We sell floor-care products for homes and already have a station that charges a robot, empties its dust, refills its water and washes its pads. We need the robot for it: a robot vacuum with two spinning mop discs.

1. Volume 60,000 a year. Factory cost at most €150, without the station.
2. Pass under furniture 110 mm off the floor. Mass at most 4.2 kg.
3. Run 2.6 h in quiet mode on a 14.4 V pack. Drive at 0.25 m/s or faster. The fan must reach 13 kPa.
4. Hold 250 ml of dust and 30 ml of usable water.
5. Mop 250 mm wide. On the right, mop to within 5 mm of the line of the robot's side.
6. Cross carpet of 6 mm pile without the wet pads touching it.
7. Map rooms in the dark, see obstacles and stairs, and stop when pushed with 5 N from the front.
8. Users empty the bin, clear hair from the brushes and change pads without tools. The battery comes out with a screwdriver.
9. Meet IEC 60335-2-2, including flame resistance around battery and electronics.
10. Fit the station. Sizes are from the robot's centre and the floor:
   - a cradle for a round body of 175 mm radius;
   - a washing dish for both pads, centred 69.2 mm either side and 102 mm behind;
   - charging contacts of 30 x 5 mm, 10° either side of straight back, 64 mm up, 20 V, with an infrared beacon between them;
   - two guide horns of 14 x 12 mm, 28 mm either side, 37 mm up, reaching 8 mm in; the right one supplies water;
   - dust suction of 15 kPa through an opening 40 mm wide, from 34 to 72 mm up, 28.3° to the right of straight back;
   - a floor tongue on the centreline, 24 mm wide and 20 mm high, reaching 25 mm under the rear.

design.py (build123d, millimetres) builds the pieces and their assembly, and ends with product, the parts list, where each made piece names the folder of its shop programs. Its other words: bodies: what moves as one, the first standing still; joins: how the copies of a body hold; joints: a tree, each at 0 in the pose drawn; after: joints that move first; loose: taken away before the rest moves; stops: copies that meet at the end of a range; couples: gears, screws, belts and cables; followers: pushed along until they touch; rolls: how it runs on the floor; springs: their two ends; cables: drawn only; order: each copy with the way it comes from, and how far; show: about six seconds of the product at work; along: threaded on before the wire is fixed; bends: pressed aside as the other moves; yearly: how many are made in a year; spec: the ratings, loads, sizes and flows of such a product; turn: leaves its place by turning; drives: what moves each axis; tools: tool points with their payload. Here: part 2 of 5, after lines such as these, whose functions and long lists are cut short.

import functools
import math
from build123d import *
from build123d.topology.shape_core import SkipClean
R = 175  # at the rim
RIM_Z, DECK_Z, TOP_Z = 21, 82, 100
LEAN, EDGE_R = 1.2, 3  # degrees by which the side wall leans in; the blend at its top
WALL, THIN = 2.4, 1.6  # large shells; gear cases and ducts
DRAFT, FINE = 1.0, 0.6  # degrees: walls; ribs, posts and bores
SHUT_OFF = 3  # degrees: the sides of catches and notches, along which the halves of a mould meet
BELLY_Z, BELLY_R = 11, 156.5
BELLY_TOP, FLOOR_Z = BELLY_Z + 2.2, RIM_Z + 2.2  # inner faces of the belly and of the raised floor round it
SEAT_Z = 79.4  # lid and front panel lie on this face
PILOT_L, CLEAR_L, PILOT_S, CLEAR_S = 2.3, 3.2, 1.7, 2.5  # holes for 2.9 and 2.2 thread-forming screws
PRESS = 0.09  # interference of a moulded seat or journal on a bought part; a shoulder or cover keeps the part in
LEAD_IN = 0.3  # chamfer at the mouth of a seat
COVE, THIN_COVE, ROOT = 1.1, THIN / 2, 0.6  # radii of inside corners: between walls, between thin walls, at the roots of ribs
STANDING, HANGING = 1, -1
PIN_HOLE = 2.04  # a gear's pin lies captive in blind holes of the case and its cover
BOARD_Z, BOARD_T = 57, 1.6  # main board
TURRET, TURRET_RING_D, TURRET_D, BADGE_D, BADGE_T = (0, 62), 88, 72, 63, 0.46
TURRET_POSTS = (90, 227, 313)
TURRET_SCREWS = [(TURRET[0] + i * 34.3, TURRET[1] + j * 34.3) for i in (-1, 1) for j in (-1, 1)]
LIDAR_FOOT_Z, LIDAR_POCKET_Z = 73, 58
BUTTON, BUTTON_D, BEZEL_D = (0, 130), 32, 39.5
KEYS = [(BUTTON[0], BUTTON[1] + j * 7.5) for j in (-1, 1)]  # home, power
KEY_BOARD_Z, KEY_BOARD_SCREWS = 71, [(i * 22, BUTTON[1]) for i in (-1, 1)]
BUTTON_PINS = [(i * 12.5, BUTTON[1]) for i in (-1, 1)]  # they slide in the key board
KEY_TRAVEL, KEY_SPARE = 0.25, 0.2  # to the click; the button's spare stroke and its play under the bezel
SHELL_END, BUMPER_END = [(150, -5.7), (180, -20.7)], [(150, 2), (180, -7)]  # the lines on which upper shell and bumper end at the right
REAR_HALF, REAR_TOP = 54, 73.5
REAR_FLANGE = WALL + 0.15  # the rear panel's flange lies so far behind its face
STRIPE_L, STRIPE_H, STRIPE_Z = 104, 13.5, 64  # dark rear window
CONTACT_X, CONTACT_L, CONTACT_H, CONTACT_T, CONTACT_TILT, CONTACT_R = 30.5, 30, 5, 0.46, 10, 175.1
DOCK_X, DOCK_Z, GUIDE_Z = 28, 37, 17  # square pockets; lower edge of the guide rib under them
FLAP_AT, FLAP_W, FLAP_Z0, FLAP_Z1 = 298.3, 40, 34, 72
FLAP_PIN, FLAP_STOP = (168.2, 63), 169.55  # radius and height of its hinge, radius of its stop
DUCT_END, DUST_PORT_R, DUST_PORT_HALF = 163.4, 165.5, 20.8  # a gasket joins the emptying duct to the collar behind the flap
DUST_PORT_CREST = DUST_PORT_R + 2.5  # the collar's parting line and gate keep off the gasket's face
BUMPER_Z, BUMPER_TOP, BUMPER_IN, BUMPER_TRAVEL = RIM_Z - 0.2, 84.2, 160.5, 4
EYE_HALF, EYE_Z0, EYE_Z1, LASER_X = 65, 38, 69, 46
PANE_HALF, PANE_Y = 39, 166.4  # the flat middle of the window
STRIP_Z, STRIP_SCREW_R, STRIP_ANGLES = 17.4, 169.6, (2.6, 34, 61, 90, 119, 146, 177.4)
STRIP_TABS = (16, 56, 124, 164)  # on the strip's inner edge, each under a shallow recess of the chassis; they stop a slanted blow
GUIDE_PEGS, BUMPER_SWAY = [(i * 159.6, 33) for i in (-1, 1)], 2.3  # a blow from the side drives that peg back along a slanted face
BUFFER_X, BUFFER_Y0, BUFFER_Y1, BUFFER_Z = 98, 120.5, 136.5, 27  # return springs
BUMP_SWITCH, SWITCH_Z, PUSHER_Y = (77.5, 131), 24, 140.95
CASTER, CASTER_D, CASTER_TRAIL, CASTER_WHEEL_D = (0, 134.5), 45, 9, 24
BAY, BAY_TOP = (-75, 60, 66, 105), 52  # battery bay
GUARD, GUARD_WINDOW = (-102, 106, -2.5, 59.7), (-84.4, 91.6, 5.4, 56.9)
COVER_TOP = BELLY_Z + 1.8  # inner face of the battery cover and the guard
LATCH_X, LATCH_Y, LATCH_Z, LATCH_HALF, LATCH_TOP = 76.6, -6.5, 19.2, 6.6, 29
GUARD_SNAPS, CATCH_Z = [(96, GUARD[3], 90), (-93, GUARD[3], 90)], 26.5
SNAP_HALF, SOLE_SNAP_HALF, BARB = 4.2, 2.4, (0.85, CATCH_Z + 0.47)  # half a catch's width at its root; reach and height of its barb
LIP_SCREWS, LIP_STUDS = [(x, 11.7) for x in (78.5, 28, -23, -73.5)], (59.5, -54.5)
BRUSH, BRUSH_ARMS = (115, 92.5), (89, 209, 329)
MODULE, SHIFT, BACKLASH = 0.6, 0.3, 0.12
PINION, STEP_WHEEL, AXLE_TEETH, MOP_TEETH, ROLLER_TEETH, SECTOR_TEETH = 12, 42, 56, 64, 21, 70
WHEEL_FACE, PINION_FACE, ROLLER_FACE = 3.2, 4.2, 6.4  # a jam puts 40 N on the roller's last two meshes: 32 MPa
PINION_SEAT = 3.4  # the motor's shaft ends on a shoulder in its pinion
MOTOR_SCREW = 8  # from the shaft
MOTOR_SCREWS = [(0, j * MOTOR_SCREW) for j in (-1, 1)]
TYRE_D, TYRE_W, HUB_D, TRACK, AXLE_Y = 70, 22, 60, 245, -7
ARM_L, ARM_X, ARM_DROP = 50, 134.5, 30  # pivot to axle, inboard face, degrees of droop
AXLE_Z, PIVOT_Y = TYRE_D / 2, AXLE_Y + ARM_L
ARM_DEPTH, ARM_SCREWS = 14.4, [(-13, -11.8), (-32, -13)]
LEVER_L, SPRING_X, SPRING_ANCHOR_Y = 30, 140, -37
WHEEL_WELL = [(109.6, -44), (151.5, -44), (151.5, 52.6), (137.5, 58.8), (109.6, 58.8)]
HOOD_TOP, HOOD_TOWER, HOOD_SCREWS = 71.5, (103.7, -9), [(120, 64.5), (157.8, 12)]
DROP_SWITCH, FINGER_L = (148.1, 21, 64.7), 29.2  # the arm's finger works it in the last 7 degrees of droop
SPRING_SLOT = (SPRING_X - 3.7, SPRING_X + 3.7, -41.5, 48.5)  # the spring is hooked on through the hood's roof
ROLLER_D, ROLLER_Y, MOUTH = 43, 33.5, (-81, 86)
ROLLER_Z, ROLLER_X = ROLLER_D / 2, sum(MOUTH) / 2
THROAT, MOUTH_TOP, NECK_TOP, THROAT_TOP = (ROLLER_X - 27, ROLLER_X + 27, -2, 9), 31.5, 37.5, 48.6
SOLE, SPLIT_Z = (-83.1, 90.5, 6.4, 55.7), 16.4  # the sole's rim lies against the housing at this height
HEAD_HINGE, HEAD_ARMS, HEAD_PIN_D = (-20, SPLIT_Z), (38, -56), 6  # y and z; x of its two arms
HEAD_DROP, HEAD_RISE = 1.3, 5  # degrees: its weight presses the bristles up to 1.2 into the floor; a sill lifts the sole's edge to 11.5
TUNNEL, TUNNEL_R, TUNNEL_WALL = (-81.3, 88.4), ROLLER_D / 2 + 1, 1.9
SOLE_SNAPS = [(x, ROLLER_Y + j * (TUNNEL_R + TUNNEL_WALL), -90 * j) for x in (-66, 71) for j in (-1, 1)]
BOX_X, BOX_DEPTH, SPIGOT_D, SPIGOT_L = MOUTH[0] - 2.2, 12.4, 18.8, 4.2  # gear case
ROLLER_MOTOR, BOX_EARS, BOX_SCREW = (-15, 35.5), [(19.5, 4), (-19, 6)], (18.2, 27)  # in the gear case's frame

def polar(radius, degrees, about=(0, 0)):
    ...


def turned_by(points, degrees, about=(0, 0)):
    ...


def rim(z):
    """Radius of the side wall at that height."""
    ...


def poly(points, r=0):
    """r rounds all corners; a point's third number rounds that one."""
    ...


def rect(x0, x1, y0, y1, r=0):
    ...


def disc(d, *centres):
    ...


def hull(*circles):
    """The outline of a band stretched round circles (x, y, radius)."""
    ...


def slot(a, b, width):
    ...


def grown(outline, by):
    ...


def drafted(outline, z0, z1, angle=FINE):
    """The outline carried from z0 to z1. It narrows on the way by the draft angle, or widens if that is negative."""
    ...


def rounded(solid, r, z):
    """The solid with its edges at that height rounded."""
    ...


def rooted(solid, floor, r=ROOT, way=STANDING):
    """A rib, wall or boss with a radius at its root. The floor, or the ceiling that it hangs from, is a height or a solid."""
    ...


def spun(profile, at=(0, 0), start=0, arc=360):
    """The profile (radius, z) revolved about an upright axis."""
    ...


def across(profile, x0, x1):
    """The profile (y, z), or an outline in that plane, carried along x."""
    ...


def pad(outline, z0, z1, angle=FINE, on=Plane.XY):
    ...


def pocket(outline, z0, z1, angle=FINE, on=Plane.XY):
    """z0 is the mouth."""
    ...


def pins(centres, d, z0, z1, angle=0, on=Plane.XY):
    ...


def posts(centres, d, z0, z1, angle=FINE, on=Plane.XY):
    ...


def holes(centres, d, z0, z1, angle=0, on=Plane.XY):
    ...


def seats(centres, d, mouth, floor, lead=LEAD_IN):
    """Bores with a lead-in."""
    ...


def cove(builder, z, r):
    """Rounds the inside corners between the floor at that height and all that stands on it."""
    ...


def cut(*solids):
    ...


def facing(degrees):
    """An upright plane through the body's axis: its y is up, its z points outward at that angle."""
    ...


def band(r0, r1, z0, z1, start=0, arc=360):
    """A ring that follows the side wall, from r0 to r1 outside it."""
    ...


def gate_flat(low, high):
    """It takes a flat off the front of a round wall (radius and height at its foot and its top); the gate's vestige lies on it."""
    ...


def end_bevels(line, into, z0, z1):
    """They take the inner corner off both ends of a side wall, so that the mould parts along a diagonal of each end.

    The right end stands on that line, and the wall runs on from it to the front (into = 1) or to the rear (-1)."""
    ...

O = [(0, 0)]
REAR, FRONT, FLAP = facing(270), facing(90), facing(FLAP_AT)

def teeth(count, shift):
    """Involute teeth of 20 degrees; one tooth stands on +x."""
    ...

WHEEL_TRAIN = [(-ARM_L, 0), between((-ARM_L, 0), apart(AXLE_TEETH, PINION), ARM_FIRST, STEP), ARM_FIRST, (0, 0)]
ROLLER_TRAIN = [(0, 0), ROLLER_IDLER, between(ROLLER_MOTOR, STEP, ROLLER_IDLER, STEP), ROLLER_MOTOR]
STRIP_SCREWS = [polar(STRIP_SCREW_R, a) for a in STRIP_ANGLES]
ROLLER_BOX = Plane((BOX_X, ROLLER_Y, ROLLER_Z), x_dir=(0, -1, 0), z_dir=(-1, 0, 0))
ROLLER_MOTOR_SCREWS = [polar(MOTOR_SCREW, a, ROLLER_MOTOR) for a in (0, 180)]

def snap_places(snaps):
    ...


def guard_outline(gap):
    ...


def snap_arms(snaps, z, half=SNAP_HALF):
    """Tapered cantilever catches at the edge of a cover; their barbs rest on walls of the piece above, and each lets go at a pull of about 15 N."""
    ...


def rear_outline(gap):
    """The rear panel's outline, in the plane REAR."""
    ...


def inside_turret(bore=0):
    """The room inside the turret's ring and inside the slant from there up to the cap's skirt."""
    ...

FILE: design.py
def make_turret_cap():
    r, ring = TURRET_D / 2, TURRET_RING_D / 2
    with BuildPart() as cap:
        add(spun([(0, TOP_Z - 0.5), (BADGE_D / 2 + 0.2, TOP_Z - 0.5), (BADGE_D / 2 + 0.2, TOP_Z), (r - 1.9, TOP_Z, 1.6), (r - 0.2, 91), (r - 2.2, 91), (r - 3.7, TOP_Z - 2.5, COVE), (0, TOP_Z - 2.5)]))
        add(spun([(r + 0.45, SEAT_Z + 0.1), (ring, SEAT_Z + 0.1), (ring, DECK_Z - 0.4), (ring - 0.4, DECK_Z), (r + 2.9, DECK_Z, 2.5), (r + 1.6, 83), (r + 0.4, 83)]))
        for way in TURRET_POSTS:
            post = spun([(r + 0.35, 80.5), (r + 3, 80.5), (r + 1.9, 84), (r - 0.6, 92), (r - 2, 92), (r - 2, 91)], start=way - 10, arc=20)
            under_skirt = inside_turret()
            add([(post & Rot(0, 0, way) * drafted(rect(30, 42, -2.7, 2.7), 80, 93)) - under_skirt, post & under_skirt & Rot(0, 0, way) * drafted(rect(30, 42, -2.5, 2.5), 91, 80)])
            blends = facing(way) * drafted(rect(-4.2, 4.2, 82, 91) - [rect(i * 2.4, i * 9, 82.9, 91.1, 1.8) for i in (-1, 1)], 30, 42, 0) & post
            add([blends & drafted(disc(TURRET_D - 0.5), 89.6, 91, 0), (blends & drafted(disc(100), 82, 83.9, 0)) - drafted(disc(TURRET_D + 0.9), 80, 91, 0)])
        for x, y in turned_by(TURRET_SCREWS, 0, (-TURRET[0], -TURRET[1])):
            with Locations(Rot(0, 0, math.degrees(math.atan2(y, x)))):
                pad(rect(ring - 2.2, math.hypot(x, y), -2.9, 2.9) + disc(5.8, (math.hypot(x, y), 0)), SEAT_Z + 0.1, LIDAR_FOOT_Z + 2, DRAFT)
                pocket(rect(ring + 0.05, 60, -5, 5), SEAT_Z + 0.1, LIDAR_FOOT_Z + 4, DRAFT)
                holes([(math.hypot(x, y), 0)], CLEAR_S, 80, LIDAR_FOOT_Z)
    return cap.part


def make_badge():
    with BuildPart() as badge:
        posts(O, BADGE_D, 0, BADGE_T, 0)
    return badge.part


def make_button_bezel():
    with BuildPart() as bezel:
        pad(disc(BEZEL_D) - disc(BUTTON_D + 0.5), SEAT_Z, DECK_Z, 0)
    return bezel.part


def make_button():
    """Stands on the power key and the home key; the one under the finger closes first."""
    r, board, flange = BUTTON_D / 2, KEY_BOARD_Z + BOARD_T, SEAT_Z - KEY_SPARE
    stop = board + KEY_TRAVEL + KEY_SPARE
    keys, guides = (turned_by(places, 0, (-BUTTON[0], -BUTTON[1])) for places in (KEYS, BUTTON_PINS))
    with BuildPart() as button:
        add(spun([(0, DECK_Z), (r - 0.45, DECK_Z), (r - 0.05, DECK_Z - 0.4), (r, flange), (r + 1.17, flange), (r + 1.2, 78), (r - 1.5, 78), (r - 1.5, 80.2), (0, 80.2)]))
        posts(keys, 2.4, 80.2, board + 5, 0)
        posts(guides, 3.4, 80.2, stop, DRAFT)
        posts(guides, 2.1, stop, KEY_BOARD_Z - 0.4, DRAFT)
    return button.part


def stripe(gap):
    return slot((STRIPE_H / 2 - STRIPE_L / 2, STRIPE_Z), (STRIPE_L / 2 - STRIPE_H / 2, STRIPE_Z), STRIPE_H - 2 * gap)


def contact_tabs(more):
    """Where the contacts' tabs pass through window and panel, in the plane REAR."""
    reach = (CONTACT_L / 2 - CONTACT_T / 2) * math.cos(math.radians(CONTACT_TILT))
    return Sketch([rect(i * CONTACT_X + j * reach - more, i * CONTACT_X + j * reach + more, STRIPE_Z - 1.2, STRIPE_Z + 1.2).face() for i in (-1, 1) for j in (-1, 1)])


def make_rear_panel():
    skin = lambda r0, r1, z0=RIM_Z: band(r0, r1, z0, 76, 240, 60)
    with BuildPart() as panel:
        add(skin(-WALL - 0.3, 0) & REAR * drafted(rear_outline(0.25), 160, 180))
        add(skin(-WALL - 2.4, -REAR_FLANGE, FLOOR_Z - 1) & REAR * drafted(rect(-REAR_HALF - 3, REAR_HALF + 3, FLOOR_Z, 75.5, 3), 174, 155))
        cut(skin(-WALL - 3, -WALL - 0.25) & REAR * drafted(rect(-REAR_HALF + 2.5, REAR_HALF - 2.5, 25, 54, 3), 155, 175))
        cut(skin(-WALL - 3, -REAR_FLANGE, RIM_Z - 1) & drafted(disc(400), RIM_Z - 1, FLOOR_Z + 0.05, 0))
        cut(skin(-1.4, 1) & REAR * drafted(stripe(-0.1), 180, 160))
        for i in (-1, 1):
            mouth = Pos(i * DOCK_X, DOCK_Z) * rect(-10, 10, -9, 9, 4.5)
            add(REAR * drafted(Pos(i * DOCK_X, DOCK_Z) * rect(-12, 12, -11, 11, 6.5), 176, 160.5, 10) & skin(-20, -1))
            pocket(mouth, 176, 162.5, 10, REAR)
            add(skin(-WALL - 0.3, 0, GUIDE_Z - 1) & REAR * drafted(rect(i * 19, i * 21, GUIDE_Z, RIM_Z + 1), 160, 180, 0))  # the guide rib's end
        back = panel.faces().filter_by(GeomType.CONE).filter_by(lambda face: len(face.inner_wires()) == 2)[0]
        fillet([edge for wire in back.inner_wires() for edge in wire.edges()], COVE)
        wall = panel.faces().filter_by(GeomType.CONE).filter_by(lambda face: len(face.inner_wires()) == 3)[0]
        fillet([edge for wire in wall.inner_wires() if wire.center().Z < STRIPE_Z - 10 for edge in wire.edges()], 1.4)
        posts([(DOCK_X, DOCK_Z)], 5.4, 161, 154, on=REAR)  # refill port
        holes([(DOCK_X, DOCK_Z)], 2.4, 163, 153, on=REAR)
        pocket(contact_tabs(0.8), 180, 160, 0, REAR)
        holes([(0, STRIPE_Z)], 5.2, 180, 160, on=REAR)  # dock receiver
    return panel.part


def make_rear_window():
    with BuildPart() as window:
        reach = STRIPE_L / 2 - 0.5  # a flat at each end makes room for the gate
        add(band(-1.35, 0, 50, 76, 240, 60) & REAR * drafted(stripe(0.15) & rect(-reach, reach, 0, TOP_Z), 160, 180))
        for i in (-1, 1):
            seat = REAR * drafted(Pos(i * CONTACT_X, STRIPE_Z) * slot((-12.2, 0), (12.2, 0), CONTACT_H + 0.4), 160, 180, 0)
            add(seat & band(-1, 3, 50, 76, 240, 60) & facing(270 + i * CONTACT_TILT) * drafted(rect(-30, 30, 50, 76), 160, CONTACT_R, 0))
        pocket(contact_tabs(0.7), 180, 160, 0, REAR)
    return window.part


CONTACT_BEND, CONTACT_TAB, CONTACT_TAB_W = 0.5, 8, 2.4  # inner radius, length and width of the tabs
CONTACT_ANGLES = (90 + CONTACT_TILT, 90 - CONTACT_TILT)  # of the tabs at +x and at -x

CONTACT_FLAT = [CONTACT_L / 2 - CONTACT_T / 2 - (CONTACT_BEND + CONTACT_T / 2) * math.tan(math.radians(angle / 2)) for angle in CONTACT_ANGLES]  # from the middle to each bend


def contact_face():
    right, left = CONTACT_FLAT
    return slot((2.7 - left, 0), (right - 2.7, 0), CONTACT_H) + rect(-left, right, -CONTACT_TAB_W / 2, CONTACT_TAB_W / 2)


def make_charging_contact():
    """The face lies on z = 0; its two tabs run straight into the robot, slanted to the face."""
    t, r = CONTACT_T, CONTACT_BEND
    with BuildPart() as contact:
        for plane, angle, start in zip((Plane.XZ, Plane.XZ.rotated((0, 0, 180))), CONTACT_ANGLES, CONTACT_FLAT):
            centre, end = (start, -r), 90 - angle
            with BuildSketch(plane):
                with BuildLine():
                    inner, outer = (ThreePointArc(*(polar(q, a, centre) for a in (90, (90 + end) / 2, end))) for q in (r, r + t))
                    Line(inner @ 0, outer @ 0)
                    Polyline(inner @ 1, polar(CONTACT_TAB, end - 90, polar(r, end, centre)), polar(CONTACT_TAB, end - 90, polar(r + t, end, centre)), outer @ 1)
                make_face()
            extrude(amount=CONTACT_TAB_W / 2, both=True)
        pad(contact_face(), 0, t, 0)
    return contact.part


def make_dust_flap():
    """Hangs on two pins and falls against a lip of its collar; the station's suction swings it open. Drawn facing -y."""
    with BuildPart() as flap:
        add(band(-2, 0, FLAP_Z0 - 2, FLAP_Z1 + 2, 255, 30) & REAR * drafted(rect(-FLAP_W / 2, FLAP_W / 2, FLAP_Z0, FLAP_Z1, 4), 169.4, 176))
        cut(band(-0.5, 1, 68.6, 69.3, 265.8, 8.4))
        pad(rect(-4, 4, FLAP_Z0 + 0.6, FLAP_Z0 + 2), 173.5, FLAP_STOP, on=REAR)
        for i in (-1, 1):
            pad(rect(i * 18.6 - 1.5, i * 18.6 + 1.5, FLAP_PIN[1] - 1.7, FLAP_PIN[1] + 1.7), 171.6, FLAP_PIN[0] - 1.6, on=REAR)
            add(across(disc(3, (-FLAP_PIN[0], FLAP_PIN[1])), i * 18.6, i * 23.4))
    return flap.part


def dust_mouth(more):
    return rect(-DUST_PORT_HALF - more, DUST_PORT_HALF + more, FLAP_Z0 - 0.4 - more, FLAP_Z1 + 2 + more, 1 + more)


def make_dust_port():
    """A collar, bonded to the shell all round the flap; it holds the flap's pins. Drawn facing -y."""
    with BuildPart() as collar:
        for end in (DUST_PORT_R, 174):
            pad(dust_mouth(2.2), DUST_PORT_CREST, end, on=REAR)
        pocket(dust_mouth(0), DUST_PORT_R, 175, -FINE, REAR)
        pad(rect(-5, 5, FLAP_Z0 - 1, FLAP_Z0 + 2.3), DUST_PORT_R, FLAP_STOP, on=REAR)
        cut(band(-WALL - 0.05, 5, 28, 78, 250, 40), *(across(hull((-FLAP_PIN[0], FLAP_PIN[1], 1.62), (-176, FLAP_PIN[1], 1.75)), i * 20, i * 25) for i in (-1, 1)))
    return collar.part


def make_duct_gasket():
    with BuildPart() as gasket:
        pad(dust_mouth(3.6) - dust_mouth(0), 0, 3, 0)
    return gasket.part


def make_vent_foam():
    with BuildPart() as foam:
        pad(rect(-16.5, 16.5, -23, 23, 2), 0, 3, 0)
    return foam.part


# ---------------------------------------------------------------- bumper

def bumper_ends():
    return poly([*((-x, y) for x, y in BUMPER_END[::-1]), *BUMPER_END, (180, 180), (-180, 180)])


@functools.cache
def bumper_body():
    """The bumper without its window."""
    lip = SEAT_Z + 0.2
    with BuildPart() as bumper:
        add(spun([(R, BUMPER_Z), (rim(BUMPER_TOP), BUMPER_TOP, EDGE_R), (BUMPER_IN + 0.2, BUMPER_TOP, 1.4), (BUMPER_IN, lip), (rim(lip) - WALL, lip), (R - WALL, BUMPER_Z)], start=-10, arc=200))
        add(drafted(bumper_ends(), BUMPER_Z, BUMPER_TOP + 1), mode=Mode.INTERSECT)
        cut(*end_bevels(BUMPER_END, 1, BUMPER_Z, lip))
        cut(spun([(BUMPER_IN + 2.3, lip - 1), (rim(lip) - WALL - 0.4, lip - 1), (rim(lip) - WALL - 1, BUMPER_TOP - WALL, COVE), (BUMPER_IN + 2.5, BUMPER_TOP - WALL, COVE)], start=0.8, arc=178.4))
    return bumper.part


def bumper_eye():
    return FRONT * drafted(rect(-EYE_HALF, EYE_HALF, EYE_Z0, EYE_Z1, 5), 150, 180, -DRAFT)


def make_bumper():
    with BuildPart() as bumper:
        add(bumper_body())
        cut(bumper_eye())
    return bumper.part


def make_front_window():
    skin = lambda r0, r1: band(r0, r1, 30, 76, 55, 70)
    with BuildPart() as window:
        add(skin(-WALL - 1.65, -WALL - 0.05) & FRONT * drafted(rect(-EYE_HALF - 3.5, EYE_HALF + 3.5, EYE_Z0 - 3, EYE_Z1 + 3, 6), 150, 180))
        add(FRONT * drafted(rect(-PANE_HALF - 1.4, PANE_HALF + 1.4, EYE_Z0 - 0.4, EYE_Z1 + 0.4, 2.4), 174, PANE_Y - THIN, 2) & skin(-12, -WALL - 1))
        pocket(rect(-PANE_HALF, PANE_HALF, EYE_Z0 + 1.1, EYE_Z1 - 1.1, 1), 174, PANE_Y, 2, FRONT)
        for i in (-1, 1):  # a bay for each line laser
            bay = Pos(i * LASER_X, (EYE_Z0 + EYE_Z1) / 2) * rect(-5.5, 5.5, -14, 14, 2)
            add(FRONT * drafted(Pos(i * LASER_X, (EYE_Z0 + EYE_Z1) / 2) * rect(-7.1, 7.1, -15.6, 15.6, 3.1), 170, 155, 5) & skin(-WALL - 4.4, -WALL - 1))
            cut(FRONT * drafted(bay, 170, 155, 5) & skin(-WALL - 2.8, 1))
    return window.part


def make_bumper_band():
    with BuildPart() as strip:
        add(spun([(rim(22.5) + 0.05, 22.5), (R + 1.1, 22.5), (R + 1.3, 23.5), (R + 1.2, 28.2), (R + 0.7, 29), (rim(29) + 0.05, 29)], start=-1, arc=182))
        add(across([(-1, 22), (180, 22), (180, 29.2), (-0.8, 29.2, 3.5)], -180, 180), mode=Mode.INTERSECT)
    return strip.part


def liner_fingers():
    """Outline, foot and top of the rib that stops on the caster's housing, of the switch pushers and of the springs' seats."""
    (x, y), face = STRIP_SCREWS[2], BUFFER_Y1 - 0.03
    stop = rect(-1.1, 1.1, CASTER[1] + CASTER_D / 2 + 2.08 + BUMPER_TRAVEL, STRIP_SCREW_R - 1.8)
    pusher = rect(-0.9, 0.9, PUSHER_Y + 1, y - 1.5) + rect(-3.6, 3.6, PUSHER_Y - 0.03, PUSHER_Y + 1.6)
    seat = lambda i: poly([(i * (BUFFER_X - 3.5), face), (i * (BUFFER_X + 4.5), face), (i * (BUFFER_X - 3.5), BUFFER_Y1 + 6.5)])
    return [(stop, SWITCH_Z, 29.5), *((Pos(i * x, 0) * pusher, SWITCH_Z, 30) for i in (-1, 1)), *((seat(i), FLOOR_Z + 0.4, 31) for i in (-1, 1))]


def make_bumper_liner():
    """Welded into the bumper's lower edge: screw bosses, spring seats and switch pushers."""
    top = 32
    with BuildPart() as liner:
        add(spun([(R - WALL - 2.2, BUMPER_Z), (R - WALL, BUMPER_Z), (rim(top) - WALL, top), (R - WALL - 2.05, top)], start=0.5, arc=179))
        posts(STRIP_SCREWS, 5.4, BUMPER_Z, top - 2, DRAFT)
        for finger in liner_fingers():
            pad(*finger)
        cut(gate_flat((R - WALL, BUMPER_Z), (rim(top) - WALL, top)))
        holes(STRIP_SCREWS, PILOT_S + 0.1, BUMPER_Z, 26, DRAFT)
        holes(STRIP_SCREWS, 2.6, top, 25.4, DRAFT)
    return liner.part


def make_bumper_strip():
    with BuildPart() as strip:
        add(spun([(163, BUMPER_Z), (163.1, STRIP_Z + 0.5), (163.6, STRIP_Z), (174.75, STRIP_Z, 2.6), (174.8, BUMPER_Z)], start=-10, arc=200))
        add(drafted(bumper_ends(), BUMPER_Z, STRIP_Z - 1), mode=Mode.INTERSECT)
        cut(*(Rot(0, 0, a) * drafted(rect(155, 168.6, -17, 17, 3.5), STRIP_Z - 0.1, BUMPER_Z + 0.1) for a in (26.4, 72.8, 107.2, 153.6)))
        holes([(BRUSH[0], BRUSH[1] + 2)], 34, STRIP_Z - 0.1, BUMPER_Z + 0.1, FINE)
        holes([(0, 148.4)], 32, STRIP_Z - 0.1, BUMPER_Z + 0.1, FINE)  # clears the caster
        add([spun([(162.1, BUMPER_Z), (162.15, STRIP_Z + 1.4), (164, STRIP_Z + 1.4), (164, BUMPER_Z)], start=a - 1.5, arc=3) for a in STRIP_TABS])
        for x, y in GUIDE_PEGS:
            pad(slot((x, y), (x * 1.025, y), 3.4), BUMPER_Z, STRIP_Z + 1, 0)
        posts(GUIDE_PEGS, 3, BUMPER_Z, FLOOR_Z - 0.2, 0)
        holes(STRIP_SCREWS, 4.7, STRIP_Z, STRIP_Z + 1.7)
        holes(STRIP_SCREWS, CLEAR_S, STRIP_Z, BUMPER_Z)
    return strip.part


# ---------------------------------------------------------------- gears

def motor_pinion(shaft):
    """Pressed on a knurled shaft, up to a shoulder."""
    with BuildPart() as pinion:
        pad(teeth(PINION, SHIFT), 0, PINION_FACE, 0)
        seats(O, shaft - 0.05, 0, PINION_SEAT)
        holes(O, 1.2, 0, PINION_FACE)
    return pinion.part


def make_pinion():
    return motor_pinion(2)


def make_roller_pinion():
    return motor_pinion(2.3)


def flatted(d, over):
    return disc(d) & rect(-d, d, -d, over - d / 2)


def make_swing_pinion():
    with BuildPart() as pinion:
        pad(teeth(PINION, SHIFT), 0, PINION_FACE, 0)
        pocket(flatted(2.96, 2.46), 0, PINION_FACE, 0)  # for a D shaft of 3
        cut(spun([(0, 0), (1.5 + LEAD_IN, 0), (0, 1.5 + LEAD_IN)]))
    return pinion.part


def web(teeth_count, hub, z0, z1, deep=0.7):
    """Thins a wheel between hub and rim, from both faces."""
    ring = disc(MODULE * teeth_count - 5.6) - disc(hub)
    cut(drafted(ring, z0, z0 + deep, 0), drafted(ring, z1, z1 - deep, 0))


def pin_bore(length):
    """A gear's running bore on its pin."""
    seats(O, 2.2, 0, length)
    seats(O, 2.2, length, 0)


def stepped_gear(face):
    with BuildPart() as gear:
        pad(teeth(STEP_WHEEL, -SHIFT), 0, WHEEL_FACE, 0)
        web(STEP_WHEEL, 9.4, 0, WHEEL_FACE)
        pad(teeth(PINION, SHIFT), WHEEL_FACE, WHEEL_FACE + face, 0)
        pin_bore(WHEEL_FACE + face)
    return gear.part


def make_step_gear():
    return stepped_gear(PINION_FACE)


def make_roller_step_gear():
    return stepped_gear(ROLLER_FACE + 0.4)


def make_idler_gear():
    with BuildPart() as gear:
        pad(teeth(STEP_WHEEL, -SHIFT), 0, ROLLER_FACE, 0)
        web(STEP_WHEEL, 8, 0, ROLLER_FACE, 2.2)
        pin_bore(ROLLER_FACE)
    return gear.part


# ---------------------------------------------------------------- drive wheels
# The arm's own frame: origin on the pivot, x forward, y up, z outboard.

ARM_RIB, ARM_RIB_TOP = -40, 24  # the up-stop
ARM_PIN_Z = (1.3, 1)  # where the pins of the second and the first gear stand
PEG_HALF, PEG_BARB_Z = 1.4, 6.6  # the spring's peg
BEARING_Z = -10.5  # inboard face of the axle's ball bearing
AXLE_END_Z = BEARING_Z - 7.4  # its gate lies clear of the floor of the hub's socket


def arm_outline(more):
    axle, second, first, _ = WHEEL_TRAIN
    return hull((*axle, 17.9 + more), (*second, 13.7 + more), (*first, 13.7 + more), (0, MOTOR_SCREW, 2.4 + more), (0, -MOTOR_SCREW, 2.4 + more), (0, 0, 5.9 + more), *((*p, 3.6 + more) for p in ARM_SCREWS))


@functools.cache
def make_right_arm():
    axle, second, first, _ = WHEEL_TRAIN
    with BuildPart() as arm:
        add([drafted(arm_outline(THIN + 0.15), 0, ARM_DEPTH), drafted(hull((0, 0, 9), (0, LEVER_L, 4)), 0, 1.9, 0), drafted(disc(28.9), 0, THIN, 0),
             drafted(rect(ARM_RIB - 1, ARM_RIB + 1, 18.8, ARM_RIB_TOP + 0.13), 0, ARM_DEPTH),
             drafted(disc(28.9), 0, -29), *(drafted(rect(-1, 1, j * 13.5, j * 16), 0, 110 - ARM_X) for j in (-1, 1)), rooted(*pins([axle], 20.4, 0.5, BEARING_Z - 1.4, FINE), 0, THIN_COVE, HANGING)])
        cut(rounded(drafted(arm_outline(0.15), ARM_DEPTH, THIN), THIN_COVE, THIN))
        holes(MOTOR_SCREWS, 4.3, THIN + 1, THIN)  # flat seats for the screws' heads
        # The spring's peg, with a barb that keeps the hook on, over a notch for the mould
        sides = drafted(rect(-7, 7, LEVER_L - PEG_HALF, LEVER_L + PEG_HALF), 0, 9, SHUT_OFF)
        cut(drafted(rect(2, 6, 0, 40), 0, 2, 0) & sides)
        add(Plane.XZ * drafted(poly([(-2, 1.5), (2, 1.5), (2, PEG_BARB_Z), (3.1, PEG_BARB_Z), (3.1, 7.4), (1.5, 8.8), (-1.85, 8.8)]), -40, 0, 0) & sides)
        add([*pins([first], 4.8, THIN, 2.5), *pins([second], 4.8, THIN, 6.3, FINE), *pins(ARM_SCREWS, 5.2, THIN, 12.2, FINE)])
        cut(rounded(drafted(disc(25.3), -29, 0), THIN_COVE, 0), *pins(O, 6.3, 0, THIN), *pins(MOTOR_SCREWS, 2.2, 0, THIN), *pins(ARM_SCREWS, PILOT_S, 13, THIN),
            *pins([axle], 13.8, BEARING_Z - 2, THIN), *pins([axle], 16.9, THIN, BEARING_Z + 5.4, FINE))
        seats([axle], 16 - PRESS, BEARING_Z + 5.4, BEARING_Z)
        for centre, mouth, floor in zip((second, first), (6.3, 2.5), ARM_PIN_Z):
            seats([centre], PIN_HOLE, mouth, floor)
    return arm.part


@functools.cache
def make_right_arm_cover():
    axle, second, first, _ = WHEEL_TRAIN
    top = ARM_DEPTH + THIN
    with BuildPart() as cover:
        pad(arm_outline(THIN) + hull((0, 10, 4), (0, FINGER_L, 1.5)), ARM_DEPTH, top, 0)
        posts([(0, FINGER_L)], 3, ARM_DEPTH, ARM_DEPTH - 2.8, 0)  # works the drop switch
        add([drafted(arm_outline(0) - arm_outline(-1), ARM_DEPTH, ARM_DEPTH - 0.5, 0), *pins([first], 5, ARM_DEPTH, 10.1, FINE), *pins([axle], 5.75, ARM_DEPTH, ARM_DEPTH - 3),
             *pins(ARM_SCREWS, 6.8, ARM_DEPTH, 12.2), *pins(O, 9, top, top + 0.5), *pins(O, 6, top, top + 3.2), *pins([second], 5, ARM_DEPTH, 13.9), *pins([axle], 9, ARM_DEPTH, 13.9)])
        for centre, mouth, foot in zip((second, first), (13.9, 10.1), ARM_PIN_Z):
            seats([centre], PIN_HOLE, mouth, foot + 14)
        cut(*pins(ARM_SCREWS, CLEAR_S, 12, top), *pins(ARM_SCREWS, 4.5, 13.6, top), *pins(O, 2.6, ARM_DEPTH, top + 2), *pins([axle], 2.6, 11, top - 1.2))
    return cover.part


def make_left_arm():
    return mirror(make_right_arm(), Plane.YZ)


def make_left_arm_cover():
    return mirror(make_right_arm_cover(), Plane.YZ)


def two_flats(d, over):
    return disc(d) & rect(-d, d, -over / 2, over / 2)


def make_axle_gear():
    with BuildPart() as gear:
        pad(teeth(AXLE_TEETH, -SHIFT), 9.8, 13.7, 0)
        web(AXLE_TEETH, 10.4, 9.8, 13.7)
        add([drafted(two_flats(7.9, 6.1), BEARING_Z, AXLE_END_Z, DRAFT),
             spun([(0, 11), (7, 11), (7, 10.5), (5.3, 10.5, COVE), (5, BEARING_Z + 5), (4 + PRESS / 2, BEARING_Z + 5), (4 + PRESS / 2, BEARING_Z + 2.2), (4.02, BEARING_Z + 0.5), (3.96, BEARING_Z), (0, BEARING_Z)])])
        cut(*pins(O, 6, 13.7, BEARING_Z + 7, DRAFT), *pins(O, 4, 0, BEARING_Z - 1, DRAFT), *pins(O, PILOT_L, 0, BEARING_Z - 8))
    return gear.part


def make_wheel_hub():
    """Its middle plane is z = 0; +z is outboard."""
    r, half, nose = HUB_D / 2, TYRE_W / 2 - 0.3, ARM_X + BEARING_Z - TRACK / 2
    with BuildPart() as hub:
        add(spun([(0, -8.6), (5, -8.6), (7, -half), (r - 0.12, -half), (r, 0), (r - 0.12, half), (r - 2, half), (r - 2.3, 2.2 - half), (8, 2.2 - half), (6.2, -6.4), (6, nose - 1), (5.2, nose - 1), (5.2, nose), (0, nose)]))
        add([Rot(0, 0, 60 * k) * drafted(rect(5.5, r - 1.5, -0.75, 0.75), 2 - half, -2) for k in range(6)])
        cove(hub, 2.2 - half, COVE)
        cut(drafted(two_flats(8, 6.15), nose, nose - 8), *pins(O, CLEAR_L, -9, 0), spun([(0, nose), (4 + LEAD_IN, nose), (0, nose - 4 - LEAD_IN)]))
    return hub.part


TREAD_BLOCKS, TREAD_DEPTH, TREAD_GAP, TREAD_GROOVE = 16, 1.5, 4.2, 2
SIPE = 0.6  # width of the grid's grooves


def tyre_ring():
    half = TYRE_W / 2
    return spun([(HUB_D / 2 - 0.8, -half), (TYRE_D / 2, -half), (TYRE_D / 2, half), (HUB_D / 2 - 0.8, half), (HUB_D / 2 - 0.65, 0)], start=90 / TREAD_BLOCKS)


def make_tyre():
    """Two staggered rows of blocks with a groove between them; each block has a grid of 3 by 6."""
    r, step, half = TYRE_D / 2, 360 / TREAD_BLOCKS, TYRE_W / 2
    block, row = (math.pi * TYRE_D / TREAD_BLOCKS - TREAD_GAP) / r, half - TREAD_GROOVE / 2
    with BuildSketch() as gaps:
        with PolarLocations(r, TREAD_BLOCKS, step / 2):
            add(poly([(x, j * (TREAD_GAP / 2 + x * math.tan(math.radians(30)))) for x, j in ((-TREAD_DEPTH, -1), (0.5, -1), (0.5, 1), (-TREAD_DEPTH, 1))]))
        for k in range(-2, 3):
            with PolarLocations(r, TREAD_BLOCKS, k * math.degrees(block) / 6):
                RegularPolygon(SIPE / 2, 4)
    rings = [(0, TREAD_GROOVE, TREAD_DEPTH + 0.05), *((i * (half - k * row / 3), SIPE, SIPE / 3) for i in (-1, 1) for k in (1, 2))]
    with BuildPart() as tyre:
        add(tyre_ring())
        cut(*(spun([(r - deep, z - wide / 2), (r + 1, z - wide / 2), (r + 1, z + wide / 2), (r - deep, z + wide / 2)], start=step / 4) for z, wide, deep in rings))
        cut(drafted(gaps.sketch, 0.1, half, 0), Rot(0, 0, step / 2) * drafted(gaps.sketch, -0.1, -half, 0))
    return tyre.part


def spring_anchor():
    """The block in the hood whose cheeks carry the spring's bar."""
    rear = WHEEL_WELL[0][1] - 0.5
    return across([(rear, HOOD_TOP), (SPRING_ANCHOR_Y + 3.7, HOOD_TOP), (SPRING_ANCHOR_Y + 3, 62), (rear, 62)], 0, R) & drafted(rect(SPRING_X - 5.6, SPRING_X + 5.6, -R, 0), HOOD_TOP, 62)


def pivot_bores(i=1):
    """The arm's two bearings, half in the chassis and half in the hood."""
    return [across(disc(d, (PIVOT_Y, AXLE_Z)), i * x, i * (x + 5)) for d, x in ((28.8, 106), (6.4, 150))]


@functools.cache
def make_right_wheel_hood():
    well, (sx, sy, sz) = poly(WHEEL_WELL, 1.6), DROP_SWITCH
    stop_y = PIVOT_Y - LEVER_L * math.sin(math.radians(ARM_DROP)) - 4
    with BuildPart() as hood:
        add([rounded(drafted(grown(well, 2), AXLE_Z, HOOD_TOP + 1.8), COVE + 1.8, HOOD_TOP + 1.8), drafted(slot(HOOD_TOWER, (108, HOOD_TOWER[1]), 6.4), AXLE_Z, AXLE_Z + 8),
             drafted(slot(HOOD_SCREWS[0], (HOOD_SCREWS[0][0], 60), 7), AXLE_Z, AXLE_Z + 2.2, 0), drafted(slot(HOOD_SCREWS[1], (153, HOOD_SCREWS[1][1]), 7), AXLE_Z, AXLE_Z + 2.2, 0)])
        cut(rounded(drafted(well, AXLE_Z, HOOD_TOP), COVE, HOOD_TOP))
        # The arm's two stops, the cheeks of the spring's anchor and of the switch
        add([drafted(rect(145, 151.6, PIVOT_Y + ARM_RIB - 1.2, PIVOT_Y + ARM_RIB + 1.2), HOOD_TOP, AXLE_Z + ARM_RIB_TOP), drafted(rect(133.9, 136.2, stop_y - 6, stop_y + 0.1), HOOD_TOP, 58.6),
             spring_anchor(), drafted(rect(sx - 4.25, 151.6, sy - 3.2, sy + 4.6), HOOD_TOP, 61.5)])
        cut(drafted(rect(sx - 3.05, sx + 3.05, sy - 1.6, sy + 6), 61, sz + 6.4), drafted(rect(sx - 1.8, sx + 1.8, sy - 7, sy - 1), 61, HOOD_TOP + 2), *(drafted(rect(*SPRING_SLOT, 1), AXLE_Z + LEVER_L, z, -FINE) for z in (61, HOOD_TOP + 2)),
            *pivot_bores(), *pins([HOOD_TOWER], PILOT_L, AXLE_Z, AXLE_Z + 8), *pins(HOOD_SCREWS, CLEAR_L, AXLE_Z, AXLE_Z + 3))
        add(across(disc(4, (SPRING_ANCHOR_Y, AXLE_Z + LEVER_L)), SPRING_X - 4.5, SPRING_X + 4.5))  # the spring's hook lies round this bar
    return hood.part


def make_left_wheel_hood():
    return mirror(make_right_wheel_hood(), Plane.YZ)


def make_hood_strip():
    """Self-adhesive; it closes the spring's slot against dirt from the wheel."""
    with BuildPart() as strip:
        pad(rect(-5.8, 5.8, SPRING_SLOT[2] - 2.5, SPRING_SLOT[3] + 2.5, 2), 0, 0.5, 0)
    return strip.part


# ---------------------------------------------------------------- caster

CASTER_TOP, CASTER_WHEEL_W, CASTER_PIN_HOLE = 28, 23, 3 - PRESS


@functools.cache
def caster_fork_body():
    """The fork without its axle holes; the wheel trails toward -y."""
    r, gap = CASTER_D / 2 - 1, CASTER_WHEEL_W / 2 + 0.6
    with BuildPart() as fork:
        add(spun([(0, 7), (r - 0.25, 7, 8), (r, CASTER_TOP), (0, CASTER_TOP)]))
        room = spun([(0, 9), (r - 2.25, 9, 6), (r - 2, CASTER_TOP), (0, CASTER_TOP)])
        cut(room - drafted(rect(-gap - 2.2, gap + 2.2, -30, 6.6, 4), 6, CASTER_TOP - 1))
        pocket(rect(-gap, gap, -30, 4.4, 2), 6, CASTER_TOP - 3)
        pocket(rect(-15.2, 15.2, -CASTER_TRAIL - 1.1, 1.1 - CASTER_TRAIL), 6, CASTER_WHEEL_D / 2)  # the pin's ends show
        posts(O, 8, CASTER_TOP - 2, CASTER_TOP + 1, 0)
        holes(O, 3.95, 20, CASTER_TOP + 2)
    return fork.part


def make_caster_fork():
    with BuildPart() as fork:
        add(caster_fork_body())
        cut(across(disc(CASTER_PIN_HOLE, (-CASTER_TRAIL, CASTER_WHEEL_D / 2)), -25, 25))
    return fork.part


def make_caster_wheel():
    r, half = CASTER_WHEEL_D / 2, CASTER_WHEEL_W / 2
    with BuildPart() as wheel:
        with BuildSketch(Plane.XZ):
            with BuildLine():
                ThreePointArc((r - 2.6, -half), (r, 0), (r - 2.6, half))
                Polyline((r - 2.6, half), (r - 3.8, half), (r - 3.95, 1.2), (3.6, 1.2), (3.4, half + 0.2), (1.72, half + 0.2), (1.58, 0), (1.72, -half - 0.2), (3.4, -half - 0.2), (3.6, -1.2), (r - 3.95, -1.2), (r - 3.8, -half), (r - 2.6, -half))
            make_face()
        revolve(axis=Axis.Z)
    return wheel.part


STEM_D, STEM_L, STEM_HEAD, STEM_GROOVE = 4, 18, (7, 1.5), (3.2, 15.1, 15.8)


def make_caster_stem():
    """The head's bearing face is z = 0. Its groove takes a DIN 6799 clip."""
    r, (head, high), (groove, z0, z1) = STEM_D / 2, STEM_HEAD, STEM_GROOVE
    with BuildPart() as stem:
        add(spun([(0, -high), (head / 2 - 0.3, -high), (head / 2, 0.3 - high), (head / 2, 0), (r, 0), (r, z0), (groove / 2, z0), (groove / 2, z1), (r, z1), (r, STEM_L - 0.4), (r - 0.4, STEM_L), (0, STEM_L)]))
    return stem.part


# ---------------------------------------------------------------- roller

CORE_D, CORE_X0, CORE_X1 = 22, BOX_X + SPIGOT_L + 1.3, TUNNEL[1] - 2
GROOVE_R, DRIVE_SQUARE = CORE_D / 2 - 1.8, 5.6  # blades and bristle strips are bonded into grooves
BRISTLE_HALF, BRISTLE_TWIST = 69, 58


def along_x(profile):
    return Rot(0, 90, 0) * spun(profile, start=90)


def core_bore(i, beyond=0):
    half, seat = (CORE_X1 - CORE_X0) / 2, 8 - PRESS / 2
    mouth = [(0, half + beyond), *([(seat + LEAD_IN, half + beyond)] if beyond else []), (seat + LEAD_IN, half), (seat, half - LEAD_IN)]
    return along_x([(r, i * x) for r, x in (*mouth, (seat, half - 5), (7.4, half - 5), (6.6, 1), (0, 1))])


def chevron(half, rise, width):
    return poly([(x, y + j * width / 2) for j in (-1, 1) for x, y in ((j * half, -rise), (0, rise), (-j * half, -rise))])


def blade_room(more):
    """Where a blade stands, on the core's -z side."""
    return drafted(chevron((CORE_X1 - CORE_X0) / 2 - 2 + more, 5, 1.8 + 2 * more), -6, -24, -DRAFT if more else 0) - roll(GROOVE_R - more)


def strip_room(more, reach=14):
    """Where the foot of a bristle strip lies, on the core's +y side."""
    rise = CORE_D / 2 * math.sin(math.radians(BRISTLE_TWIST / 2))
    return Plane.XZ * drafted(chevron(BRISTLE_HALF + more, rise - 0.3, 4.4 + 2 * more), -4.5, -reach, -DRAFT if more else 0) - roll(GROOVE_R - more)


def roll(radius, half=90):
    return along_x([(0, -half), (radius, -half), (radius, half), (0, half)])


@functools.cache
def roller_core_body():
    """Its axis is x, its middle the origin. It has the grooves of the two blades, which lie between the bristle rows."""
    with BuildPart() as core:
        add(roll(CORE_D / 2, (CORE_X1 - CORE_X0) / 2))
        cut(*(Rot(turn, 0, 0) * blade_room(0.05) for turn in (0, 180)))
    return core.part


def make_roller_core():
    with BuildPart() as core:
        add(roller_core_body())
        cut(core_bore(1), core_bore(-1), *(Rot(turn, 0, 0) * strip_room(0.05) for turn in (0, 180)))
    return core.part


def make_roller_blade():
    """A soft chevron that wipes the floor; its ends are lower, where they pass the sole's corners."""
    half, tip, low = (CORE_X1 - CORE_X0) / 2, ROLLER_D / 2 - 0.1, 12.8
    with BuildPart() as blade:
        add(blade_room(0) & along_x([(0, -half), (low, -half), (low, -BRISTLE_HALF), (tip, 3 - BRISTLE_HALF), (tip, BRISTLE_HALF - 3), (low, BRISTLE_HALF), (low, half), (0, half)]))
    return blade.part


def make_bristle_row():
    """A tufted strip, laid in the core's groove as a chevron. Its bristles are drawn as one solid."""
    foot, middle = CORE_D / 2 - 0.4, BRISTLE_TWIST / 2
    with BuildSketch(Plane.YZ) as section:
        with BuildLine():
            CenterArc((0, 0), foot, middle - 8, 16)
            CenterArc((0, 0), ROLLER_D / 2, middle - 7, 14)
            for side in (-1, 1):
                Line(polar(foot, middle + side * 8), polar(ROLLER_D / 2, middle + side * 7))
        make_face()
    with BuildPart() as row:
        add([Solid.extrude_linear_with_rotation(section.sketch.face(), (0, 0, 0), (i * (BRISTLE_HALF - 0.5), 0, 0), -i * BRISTLE_TWIST) for i in (-1, 1)])
        add(strip_room(0) & roll(CORE_D / 2))
    return row.part


def make_roller_plug():
    """The driven end: a square socket."""
    half = DRIVE_SQUARE / 2 + 0.12
    with BuildPart() as plug:
        add(spun([(0, 0), (7.96, 0), (7.9, 5), (6.6, 5), (6.55, 1.6), (5.3, 1.6), (5.25, 5), (0, 5)]))
        pocket(rect(-half, half, -half, half), 0, 5, -FINE)
        pocket(rect(-half - LEAD_IN, half + LEAD_IN, -half - LEAD_IN, half + LEAD_IN), 0, 2 * LEAD_IN, 45)
    return plug.part


def make_roller_cap():
    """The idle end: a stub for the ball bearing, and a square that lies in the housing's slot, on the sole's rim."""
    r, half = 4 + PRESS / 2, ROLLER_Z - SPLIT_Z - 0.05
    with BuildPart() as cap:
        add([spun([(0, 0), (10, 0), (10, 1.2), (5.2, 1.2), (5.2, 1.5), (r, 1.5), (r, 6.5 - LEAD_IN), (r - LEAD_IN, 6.5), (0, 6.5)]), drafted(rect(-half, half, -half, half, 1), 0, -2.6, 0)])
        holes(O, 4.6, -3, 6.5, FINE)
    return cap.part


def arch(radius, z0, lean):
    """The tunnel's section (y, z): a half circle on walls that spread toward z0."""
    return hull((ROLLER_Y, ROLLER_Z, radius), (ROLLER_Y, ROLLER_Z - 60, radius + 60 * math.sin(math.radians(lean)))) & rect(-50, 100, z0, 100)


def before_tilt(y, z, degrees):
    """The height, as drawn, of the brush head's point at y that comes to z when the head has tilted so far."""
    tilt = math.radians(degrees)
    return HEAD_HINGE[1] + (z - HEAD_HINGE[1] - (y - HEAD_HINGE[0]) * math.sin(tilt)) / math.cos(tilt)


def throat(more):
    x0, x1, y0, y1 = THROAT
    return rect(x0 - more, x1 + more, y0 - more, y1 + more, 1.5 + more)


def throat_mouth():
    """The tunnel's opening into the throat. Its rear face leans for the mould's shut-off."""
    x0, x1, _, y1 = THROAT
    return drafted(rect(x0 - 0.2, x1 + 0.2, 0, 22), SPLIT_Z - 1, MOUTH_TOP) & across([(y1 - 1, SPLIT_Z - 1), (y1, MOUTH_TOP), (23, MOUTH_TOP), (23, SPLIT_Z - 1)], x0 - 5, x1 + 5)


def cap_lead_in():
    """It flares the outer edges of the slot that takes the roller's cap."""
    return drafted(rect(SOLE[1] - 0.8, SOLE[1] + 1, ROLLER_Y - 5.9, ROLLER_Y + 5.9), SPLIT_Z, 2 * ROLLER_Z - SPLIT_Z, SHUT_OFF)

@functools.cache
def roller_housing_body():
    """The housing without what stands on its driven end."""
    (x0, x1, y0, y1), (hinge_y, hinge_z), outside, roof = THROAT, HEAD_HINGE, TUNNEL_R + TUNNEL_WALL, MOUTH_TOP
    ear, rib = BAY[2] - 2.8, ROLLER_Y + 4
    landing = before_tilt(ear, BELLY_TOP + 1.8, -HEAD_DROP)
    with BuildPart() as housing:
        add(across(arch(outside, SPLIT_Z, DRAFT), BOX_X, 95) & drafted(rect(BOX_X - 5, SOLE[1], -50, 100), SPLIT_Z, 60))
        add([drafted(rect(x0 - 2.1, x1 + 2.1, y0 - 2.1, 19, 3.6), SPLIT_Z, roof + 1.8) & across([(20, SPLIT_Z), (y1 - 2.6, SPLIT_Z), (y0 - 3, 25.4), (y0 - 3, 50), (20, 50)], x0 - 5, x1 + 5), drafted(throat(1.85), roof, NECK_TOP - 1), drafted(throat(1.79), NECK_TOP - 1, NECK_TOP, 30)])
        for x in HEAD_ARMS:  # each arm with its hinge pin, and an ear that lands on the chassis
            add([drafted(rect(x - 4.05, x + 4.05, hinge_y, ROLLER_Y - TUNNEL_R - 1), SPLIT_Z, SPLIT_Z + 2, 0), across(disc(HEAD_PIN_D, HEAD_HINGE), x - 6.6, x + 6.6),
                 across([(hinge_y, SPLIT_Z), (16, SPLIT_Z), (16, 33), (-4, hinge_z + 2.4), (hinge_y, hinge_z + 2.4)], x - 2, x + 2) & drafted(rect(x - 1.1, x + 1.1, -30, 30), SPLIT_Z, 40),
                 across([(ear - 6.5, SPLIT_Z), (ear - 4, SPLIT_Z), (ear - 3, landing), (ear, landing), (ear, 19.2), (ear - 6.5, 19.2)], x - 5, x + 5)])
        pad(rect(ROLLER_X - 1, ROLLER_X + 1, rib - 8, rib + 0.1), ROLLER_Z + TUNNEL_R, before_tilt(rib, LIDAR_POCKET_Z, HEAD_RISE))  # meets the lidar's pocket
        for place in snap_places(SOLE_SNAPS):  # ledges for the sole's catches
            add(place * drafted(rect(-0.12, 1.2, -3.2, 3.2), SPLIT_Z, CATCH_Z))
            cut(place * drafted(rect(-1, 1, -3, 3), CATCH_Z, CATCH_Z + 4, -FINE))
        tunnel = across(arch(TUNNEL_R, SPLIT_Z - 1, DRAFT), -90, 95) & drafted(rect(TUNNEL[0] - 0.3, TUNNEL[1], -50, 100), SPLIT_Z - 1, 60)
        ends = [edge for edge in tunnel.edges() if edge.bounding_box().size.Z > 1]
        cut(tunnel.fillet(THIN_COVE, ends), throat_mouth(), cap_lead_in(), drafted(rect(TUNNEL[1] - 1, 95, ROLLER_Y - 5.3, ROLLER_Y + 5.3), SPLIT_Z - 1, 2 * ROLLER_Z - SPLIT_Z))
        neck = drafted(rect(x0, x1, y0, y1 + 0.2, 1.5), NECK_TOP + 1, SPLIT_Z)
        chute = drafted(poly([(x0, y0, 1.5), (x1, y0, 1.5), (x1, y1 + 0.5), (x0, y1 + 0.5)]), NECK_TOP + 1, SPLIT_Z) & across([(y1 + 1, SPLIT_Z - 0.1), (y0 - 1, 26.4), (y0 - 1, 50), (y1 + 1, 50)], x0 - 5, x1 + 5)
        cut(neck & chute.fillet(THIN_COVE, [edge for edge in chute.faces().sort_by(Axis.Z)[0].edges() if edge.center().Y < y1]))
    return housing.part


def make_roller_housing():
    with BuildPart() as housing:
        add(roller_housing_body())
        posts(BOX_EARS, 5.4, 0, BOX_DEPTH, on=ROLLER_BOX)
        cut(*pins(BOX_EARS, PILOT_S, BOX_DEPTH, 0.5, on=ROLLER_BOX), *pins(O, SPIGOT_D + 0.15, 1, -3, on=ROLLER_BOX))
    return housing.part


BELLOWS_FOLD_Z = NECK_TOP + 3.8


def make_throat_bellows():
    """Its cuff is stretched over the housing's neck, and its flange is bonded under the bin's well."""
    top, cuff = THROAT_TOP - 1.8, 1.7
    fold = [(cuff, NECK_TOP - 3.4), (cuff, NECK_TOP + 0.6), (cuff + 1.6, BELLOWS_FOLD_Z), (0, top - 1.2), (0, top)]
    with BuildPart() as bellows:
        for wall, mode in ((0.9, Mode.ADD), (0, Mode.SUBTRACT)):
            loft([Pos(0, 0, z) * throat(more + wall) for more, z in fold], ruled=True, mode=mode)
        pad(throat(4) - throat(0.5), top - 1, top, 0)
    return bellows.part


BOX_BEARING_Z, ROLLER_GEAR_Z, BOX_PIN_Z = 8.9, 2.2, 0.6  # in the gear case's frame: the small bearing, the output gear, the pins' feet


def box_outline(more):
    _, idler, step, motor = ROLLER_TRAIN
    return hull((0, 0, 7.35 + more), (*idler, 13.4 + more), (*step, 13.4 + more), (*motor, 10.8 + more))


def make_roller_gear_case():
    _, idler, step, motor = ROLLER_TRAIN
    with BuildPart() as case:
        add([drafted(box_outline(THIN), 0, BOX_DEPTH), drafted(slot(BOX_SCREW, (BOX_SCREW[0] - 1.5, BOX_SCREW[1]), 5.4), 0, BOX_DEPTH), drafted(disc(SPIGOT_D), 0, -SPIGOT_L)])
        pocket(box_outline(0.15), BOX_DEPTH, THIN)
        posts([idler, step], 5, THIN, 1.9, 0)
        cut(*pins(O, 13.8, 0, THIN), *pins([motor], 10.1, 0, THIN), *pins(ROLLER_MOTOR_SCREWS, 2.8, 0, THIN), *pins([BOX_SCREW], PILOT_S, 0, BOX_DEPTH))
        seats(O, 16 - PRESS, -SPIGOT_L, 5 - SPIGOT_L)
        seats([idler, step], PIN_HOLE, 1.9, BOX_PIN_Z)
    return case.part


def make_roller_gear_cover():
    _, idler, step, motor = ROLLER_TRAIN
    top, ears = BOX_DEPTH + THIN, [slot(p, (p[0] * 0.6, p[1]), 5.4) for p in BOX_EARS + [BOX_SCREW]]
    with BuildPart() as cover:
        pad(box_outline(THIN - 0.15) + ears, BOX_DEPTH, top, 0)
        add([drafted(box_outline(0) - box_outline(-1), BOX_DEPTH, BOX_DEPTH - 0.3, 0), *pins([idler], 5, BOX_DEPTH, 8.8, FINE), *pins([step], 5, BOX_DEPTH, 12.1), *pins([idler, step], 5, top, top + 1.6),
             *pins(O, 13.2, BOX_DEPTH, BOX_BEARING_Z, FINE), *pins(O, 12, top, top + 0.6)])
        for centre, mouth in ((idler, 8.8), (step, 12.1)):
            seats([centre], PIN_HOLE, mouth, BOX_PIN_Z + 14)
        seats(O, 9 - PRESS, BOX_BEARING_Z, BOX_BEARING_Z + 4)
        holes([motor], 6, BOX_DEPTH, BOX_DEPTH + 0.3)  # clears the pinion's gate
        cut(*pins(O, 7.4, BOX_DEPTH, BOX_BEARING_Z + 4.4), *pins(BOX_EARS + [BOX_SCREW], CLEAR_S, BOX_DEPTH, top))
    return cover.part


def make_roller_gear():
    """Runs in a ball bearing on each side. Its square tapers, so that the roller can be tilted by 6 degrees and drawn off."""
    z0, z1, big, small, half = ROLLER_GEAR_Z, ROLLER_GEAR_Z + ROLLER_FACE, 4 + PRESS / 2, 2 + PRESS / 2, DRIVE_SQUARE / 2
    square, land, end = rect(-half, half, -half, half, 0.5), -SPIGOT_L - 4.1, BOX_BEARING_Z + 3.8
    with BuildPart() as gear:
        add([drafted(teeth(ROLLER_TEETH, SHIFT), z0, z1, 0), drafted(square, -SPIGOT_L, land, 0), drafted(square, land, land - 2, 10),
             spun([(0, -SPIGOT_L), (big - LEAD_IN, -SPIGOT_L), (big, LEAD_IN - SPIGOT_L), (big, 5 - SPIGOT_L), (5.2, 5 - SPIGOT_L), (5.2, z0), (2.7, z1), (2.7, BOX_BEARING_Z), (small, BOX_BEARING_Z),
                   (small, end - LEAD_IN), (small - LEAD_IN, end), (0, end)])])
        cut(*pins(O, 2.8, land - 2, z1 - 1.4, FINE), drafted(disc(8.6) - disc(5.9), z1, z0 + 1.6))
    return gear.part


LIP_Z, LIP_SQUEEZED, SOLE_Z = 7, 0.8, 5.5  # underside of the sole, where its rubber lip of 1 is screwed on; height of the strip's collars; the sole's front edge
LIP_SCREW_Z = LIP_Z - 2


def make_sole():
    """Floats with the housing inside the guard. Its rim shuts the roller's chamber all round; its front is a ramp of 40 degrees."""
    x0, x1, y0, y1 = SOLE
    flange, front = SPLIT_Z - 1.6, ROLLER_Y + TUNNEL_R + TUNNEL_WALL
    outer = [(y0, SPLIT_Z), (y0 + 0.2, LIP_Z), (19, LIP_Z), (50.2, SOLE_Z), (54.8, 9.4), (y1 - 0.1, 12.8), (y1, SPLIT_Z)]
    chamber = disc(ROLLER_D + 1.2, (ROLLER_Y, ROLLER_Z))
    mouth = [(-68.8, 16.3), (74, 16.3), (74, 27), (87.6, 27), (87.6, 38), (74, 38), (74, 49.3), (-68.8, 49.3), (-68.8, 38), (-80.8, 38), (-80.8, 27), (-68.8, 27)]
    between_ends = lambda ends, z0, z1: drafted(rect(*ends, -10, 70), z0, z1, DRAFT)
    with BuildPart() as sole:
        add(across(outer, -90, 95) & between_ends((x0, x1), SPLIT_Z, 3))
        pad(rect(x0, x1, y1 - 1, front) + [rect(x - 3.6, x + 3.6, y1, y + 1.7) for x, y, _ in SOLE_SNAPS if y > y1], SPLIT_Z, flange, 0)
        cut(across(chamber & poly([(0, LIP_Z + 1.7), (19, LIP_Z + 1.7), (60, SOLE_Z + 1.2), (60, 20), (0, 20)]), -90, 95) & between_ends(TUNNEL, SPLIT_Z + 1, 3),
            across(chamber, -90, 95) & between_ends((mouth[0][0] - 0.3, mouth[1][0] + 0.3), SPLIT_Z + 1, 3), drafted(poly(mouth, 1), LIP_Z + 2.5, 3, DRAFT), *pins(O, SPIGOT_D + 0.2, 1, -3, on=ROLLER_BOX))
        cut(across([(8.1, LIP_Z), (14.6, LIP_Z), (12.4, 10.6), (10.7, flange), (8.25, flange)], -90, 95) & between_ends(TUNNEL, LIP_Z, SPLIT_Z) - pins(LIP_SCREWS, 4.6, SPLIT_Z, LIP_Z, FINE))  # cored from below
        cut(across([(50.8, 4), (52.6, 4), (52.6, 7.9), (50.8, 6.4)], -79.2, 84.4))  # groove along the ramp
        holes(LIP_SCREWS, PILOT_S, LIP_Z, 12.1)
        cut(*(place * drafted(rect(-0.2, 1.55, -SOLE_SNAP_HALF - 0.2, SOLE_SNAP_HALF + 0.2), SPLIT_Z, LIP_Z + 1, 0) for place in snap_places(SOLE_SNAPS)))
        snap_arms(SOLE_SNAPS, SPLIT_Z, SOLE_SNAP_HALF)
    return sole.part


def make_guard():
    """The frame round the sole. Its two cheeks swell to a low ridge, beyond the roller's ends."""
    y0, y1 = GUARD_WINDOW[2:]
    cheek = [(y0, BELLY_Z), (ROLLER_Y - 3, BELLY_Z - 1.3), (ROLLER_Y + 3, BELLY_Z - 1.3), (y1, BELLY_Z)]
    # A hairpin spring: a finger presses its free leg forward, and its barb leaves the floor of the chassis's pocket
    leg, edge, crown = LATCH_Y + 0.2, GUARD[2] + 0.2, LATCH_TOP
    latch = [(edge, COVER_TOP), (edge - 0.17, crown - 1.5), (leg + 1.57, crown - 1.5), (leg + 1.4, BELLY_Z + 0.3), (leg + 0.09, BELLY_Z + 0.3), (leg, LATCH_Z), (leg - 1, LATCH_Z), (leg - 1, LATCH_Z + 0.5), (leg, LATCH_Z + 2.8),
             (leg + 0.1, crown - 1), (leg + 1.1, crown), (edge + 0.3, crown), (edge + 1.3, crown - 1), (edge + 1.5, COVER_TOP)]
    with BuildPart() as guard:
        pad(guard_outline(0.2), BELLY_Z, COVER_TOP, 0)
        add(across(cheek, GUARD[0] + 0.2, GUARD[1] - 0.2))
        cut(across([(y, z + 1.5) for y, z in cheek] + [(y1 - 0.1, 13), (y0 + 0.1, 13)], GUARD[0] + 2, GUARD[1] - 2), drafted(rect(*GUARD_WINDOW), 13, 9, 0))
        add([*(across(latch, -90, 90) & drafted(rect(i * LATCH_X - LATCH_HALF, i * LATCH_X + LATCH_HALF, -10, 2), BELLY_Z, crown + 1, SHUT_OFF) for i in (-1, 1)),
             *(drafted(rect(x - 4.4, x + 4.4, y - 2, y - 0.2), BELLY_Z, COVER_TOP, 0) for x, y, _ in GUARD_SNAPS)])
        snap_arms(GUARD_SNAPS, COVER_TOP)
    return guard.part


def lip_studs(more):
    return [rect(x - 10.2 - more, x + 10.2 + more, 9.4 - more, 14.8 + more) for x in LIP_STUDS]


def make_guard_lip():
    with BuildPart() as lip:
        add(across([(7, LIP_Z), (7, LIP_Z - 1), (16.8, LIP_Z - 1), (21.3, 0), (22.1, 0.6), (17.3, LIP_Z)], MOUTH[0] + 0.6, MOUTH[1] - 0.6))
        add([drafted(stud, LIP_Z - 1, LIP_Z - 2.6, 0) for stud in lip_studs(0)])
        holes(LIP_SCREWS, 5.2, LIP_Z - 1, LIP_Z)
    return lip.part


def make_lip_strip():
    top = LIP_Z - LIP_SQUEEZED
    with BuildPart() as strip:
        pad(rect(MOUTH[0] + 0.6, MOUTH[1] - 0.6, 7, 16.6, 1) - lip_studs(0.2), top, top - 1.8, 0)
        posts(LIP_SCREWS, 4.8, top, LIP_Z)
        cut(*pins(LIP_SCREWS, 4.5, top - 1.8, LIP_SCREW_Z), *pins(LIP_SCREWS, CLEAR_S, top - 1.8, LIP_Z))
    return strip.part


# ---------------------------------------------------------------- side brush

TUFT_R, TUFT_Z, TUFT_DIP = 33, 6.8, 16  # where a tuft leaves its arm, and its angle: unbent, its tip would lie 4 under the floor
TUFT_D, TUFT_DEPTH = 2.5, 7  # its socket
BRUSH_GROOVE, HUB_Z, HUB_TOP, BRUSH_HUB_D = 18.8, 10, 17.6, 21.6  # the groove in the motor's shaft; the hub inside the brush
HUB_SOCKET_Z, HUB_FINGER_HALF = 14.6, 1.6  # root of the fingers that hold the shaft
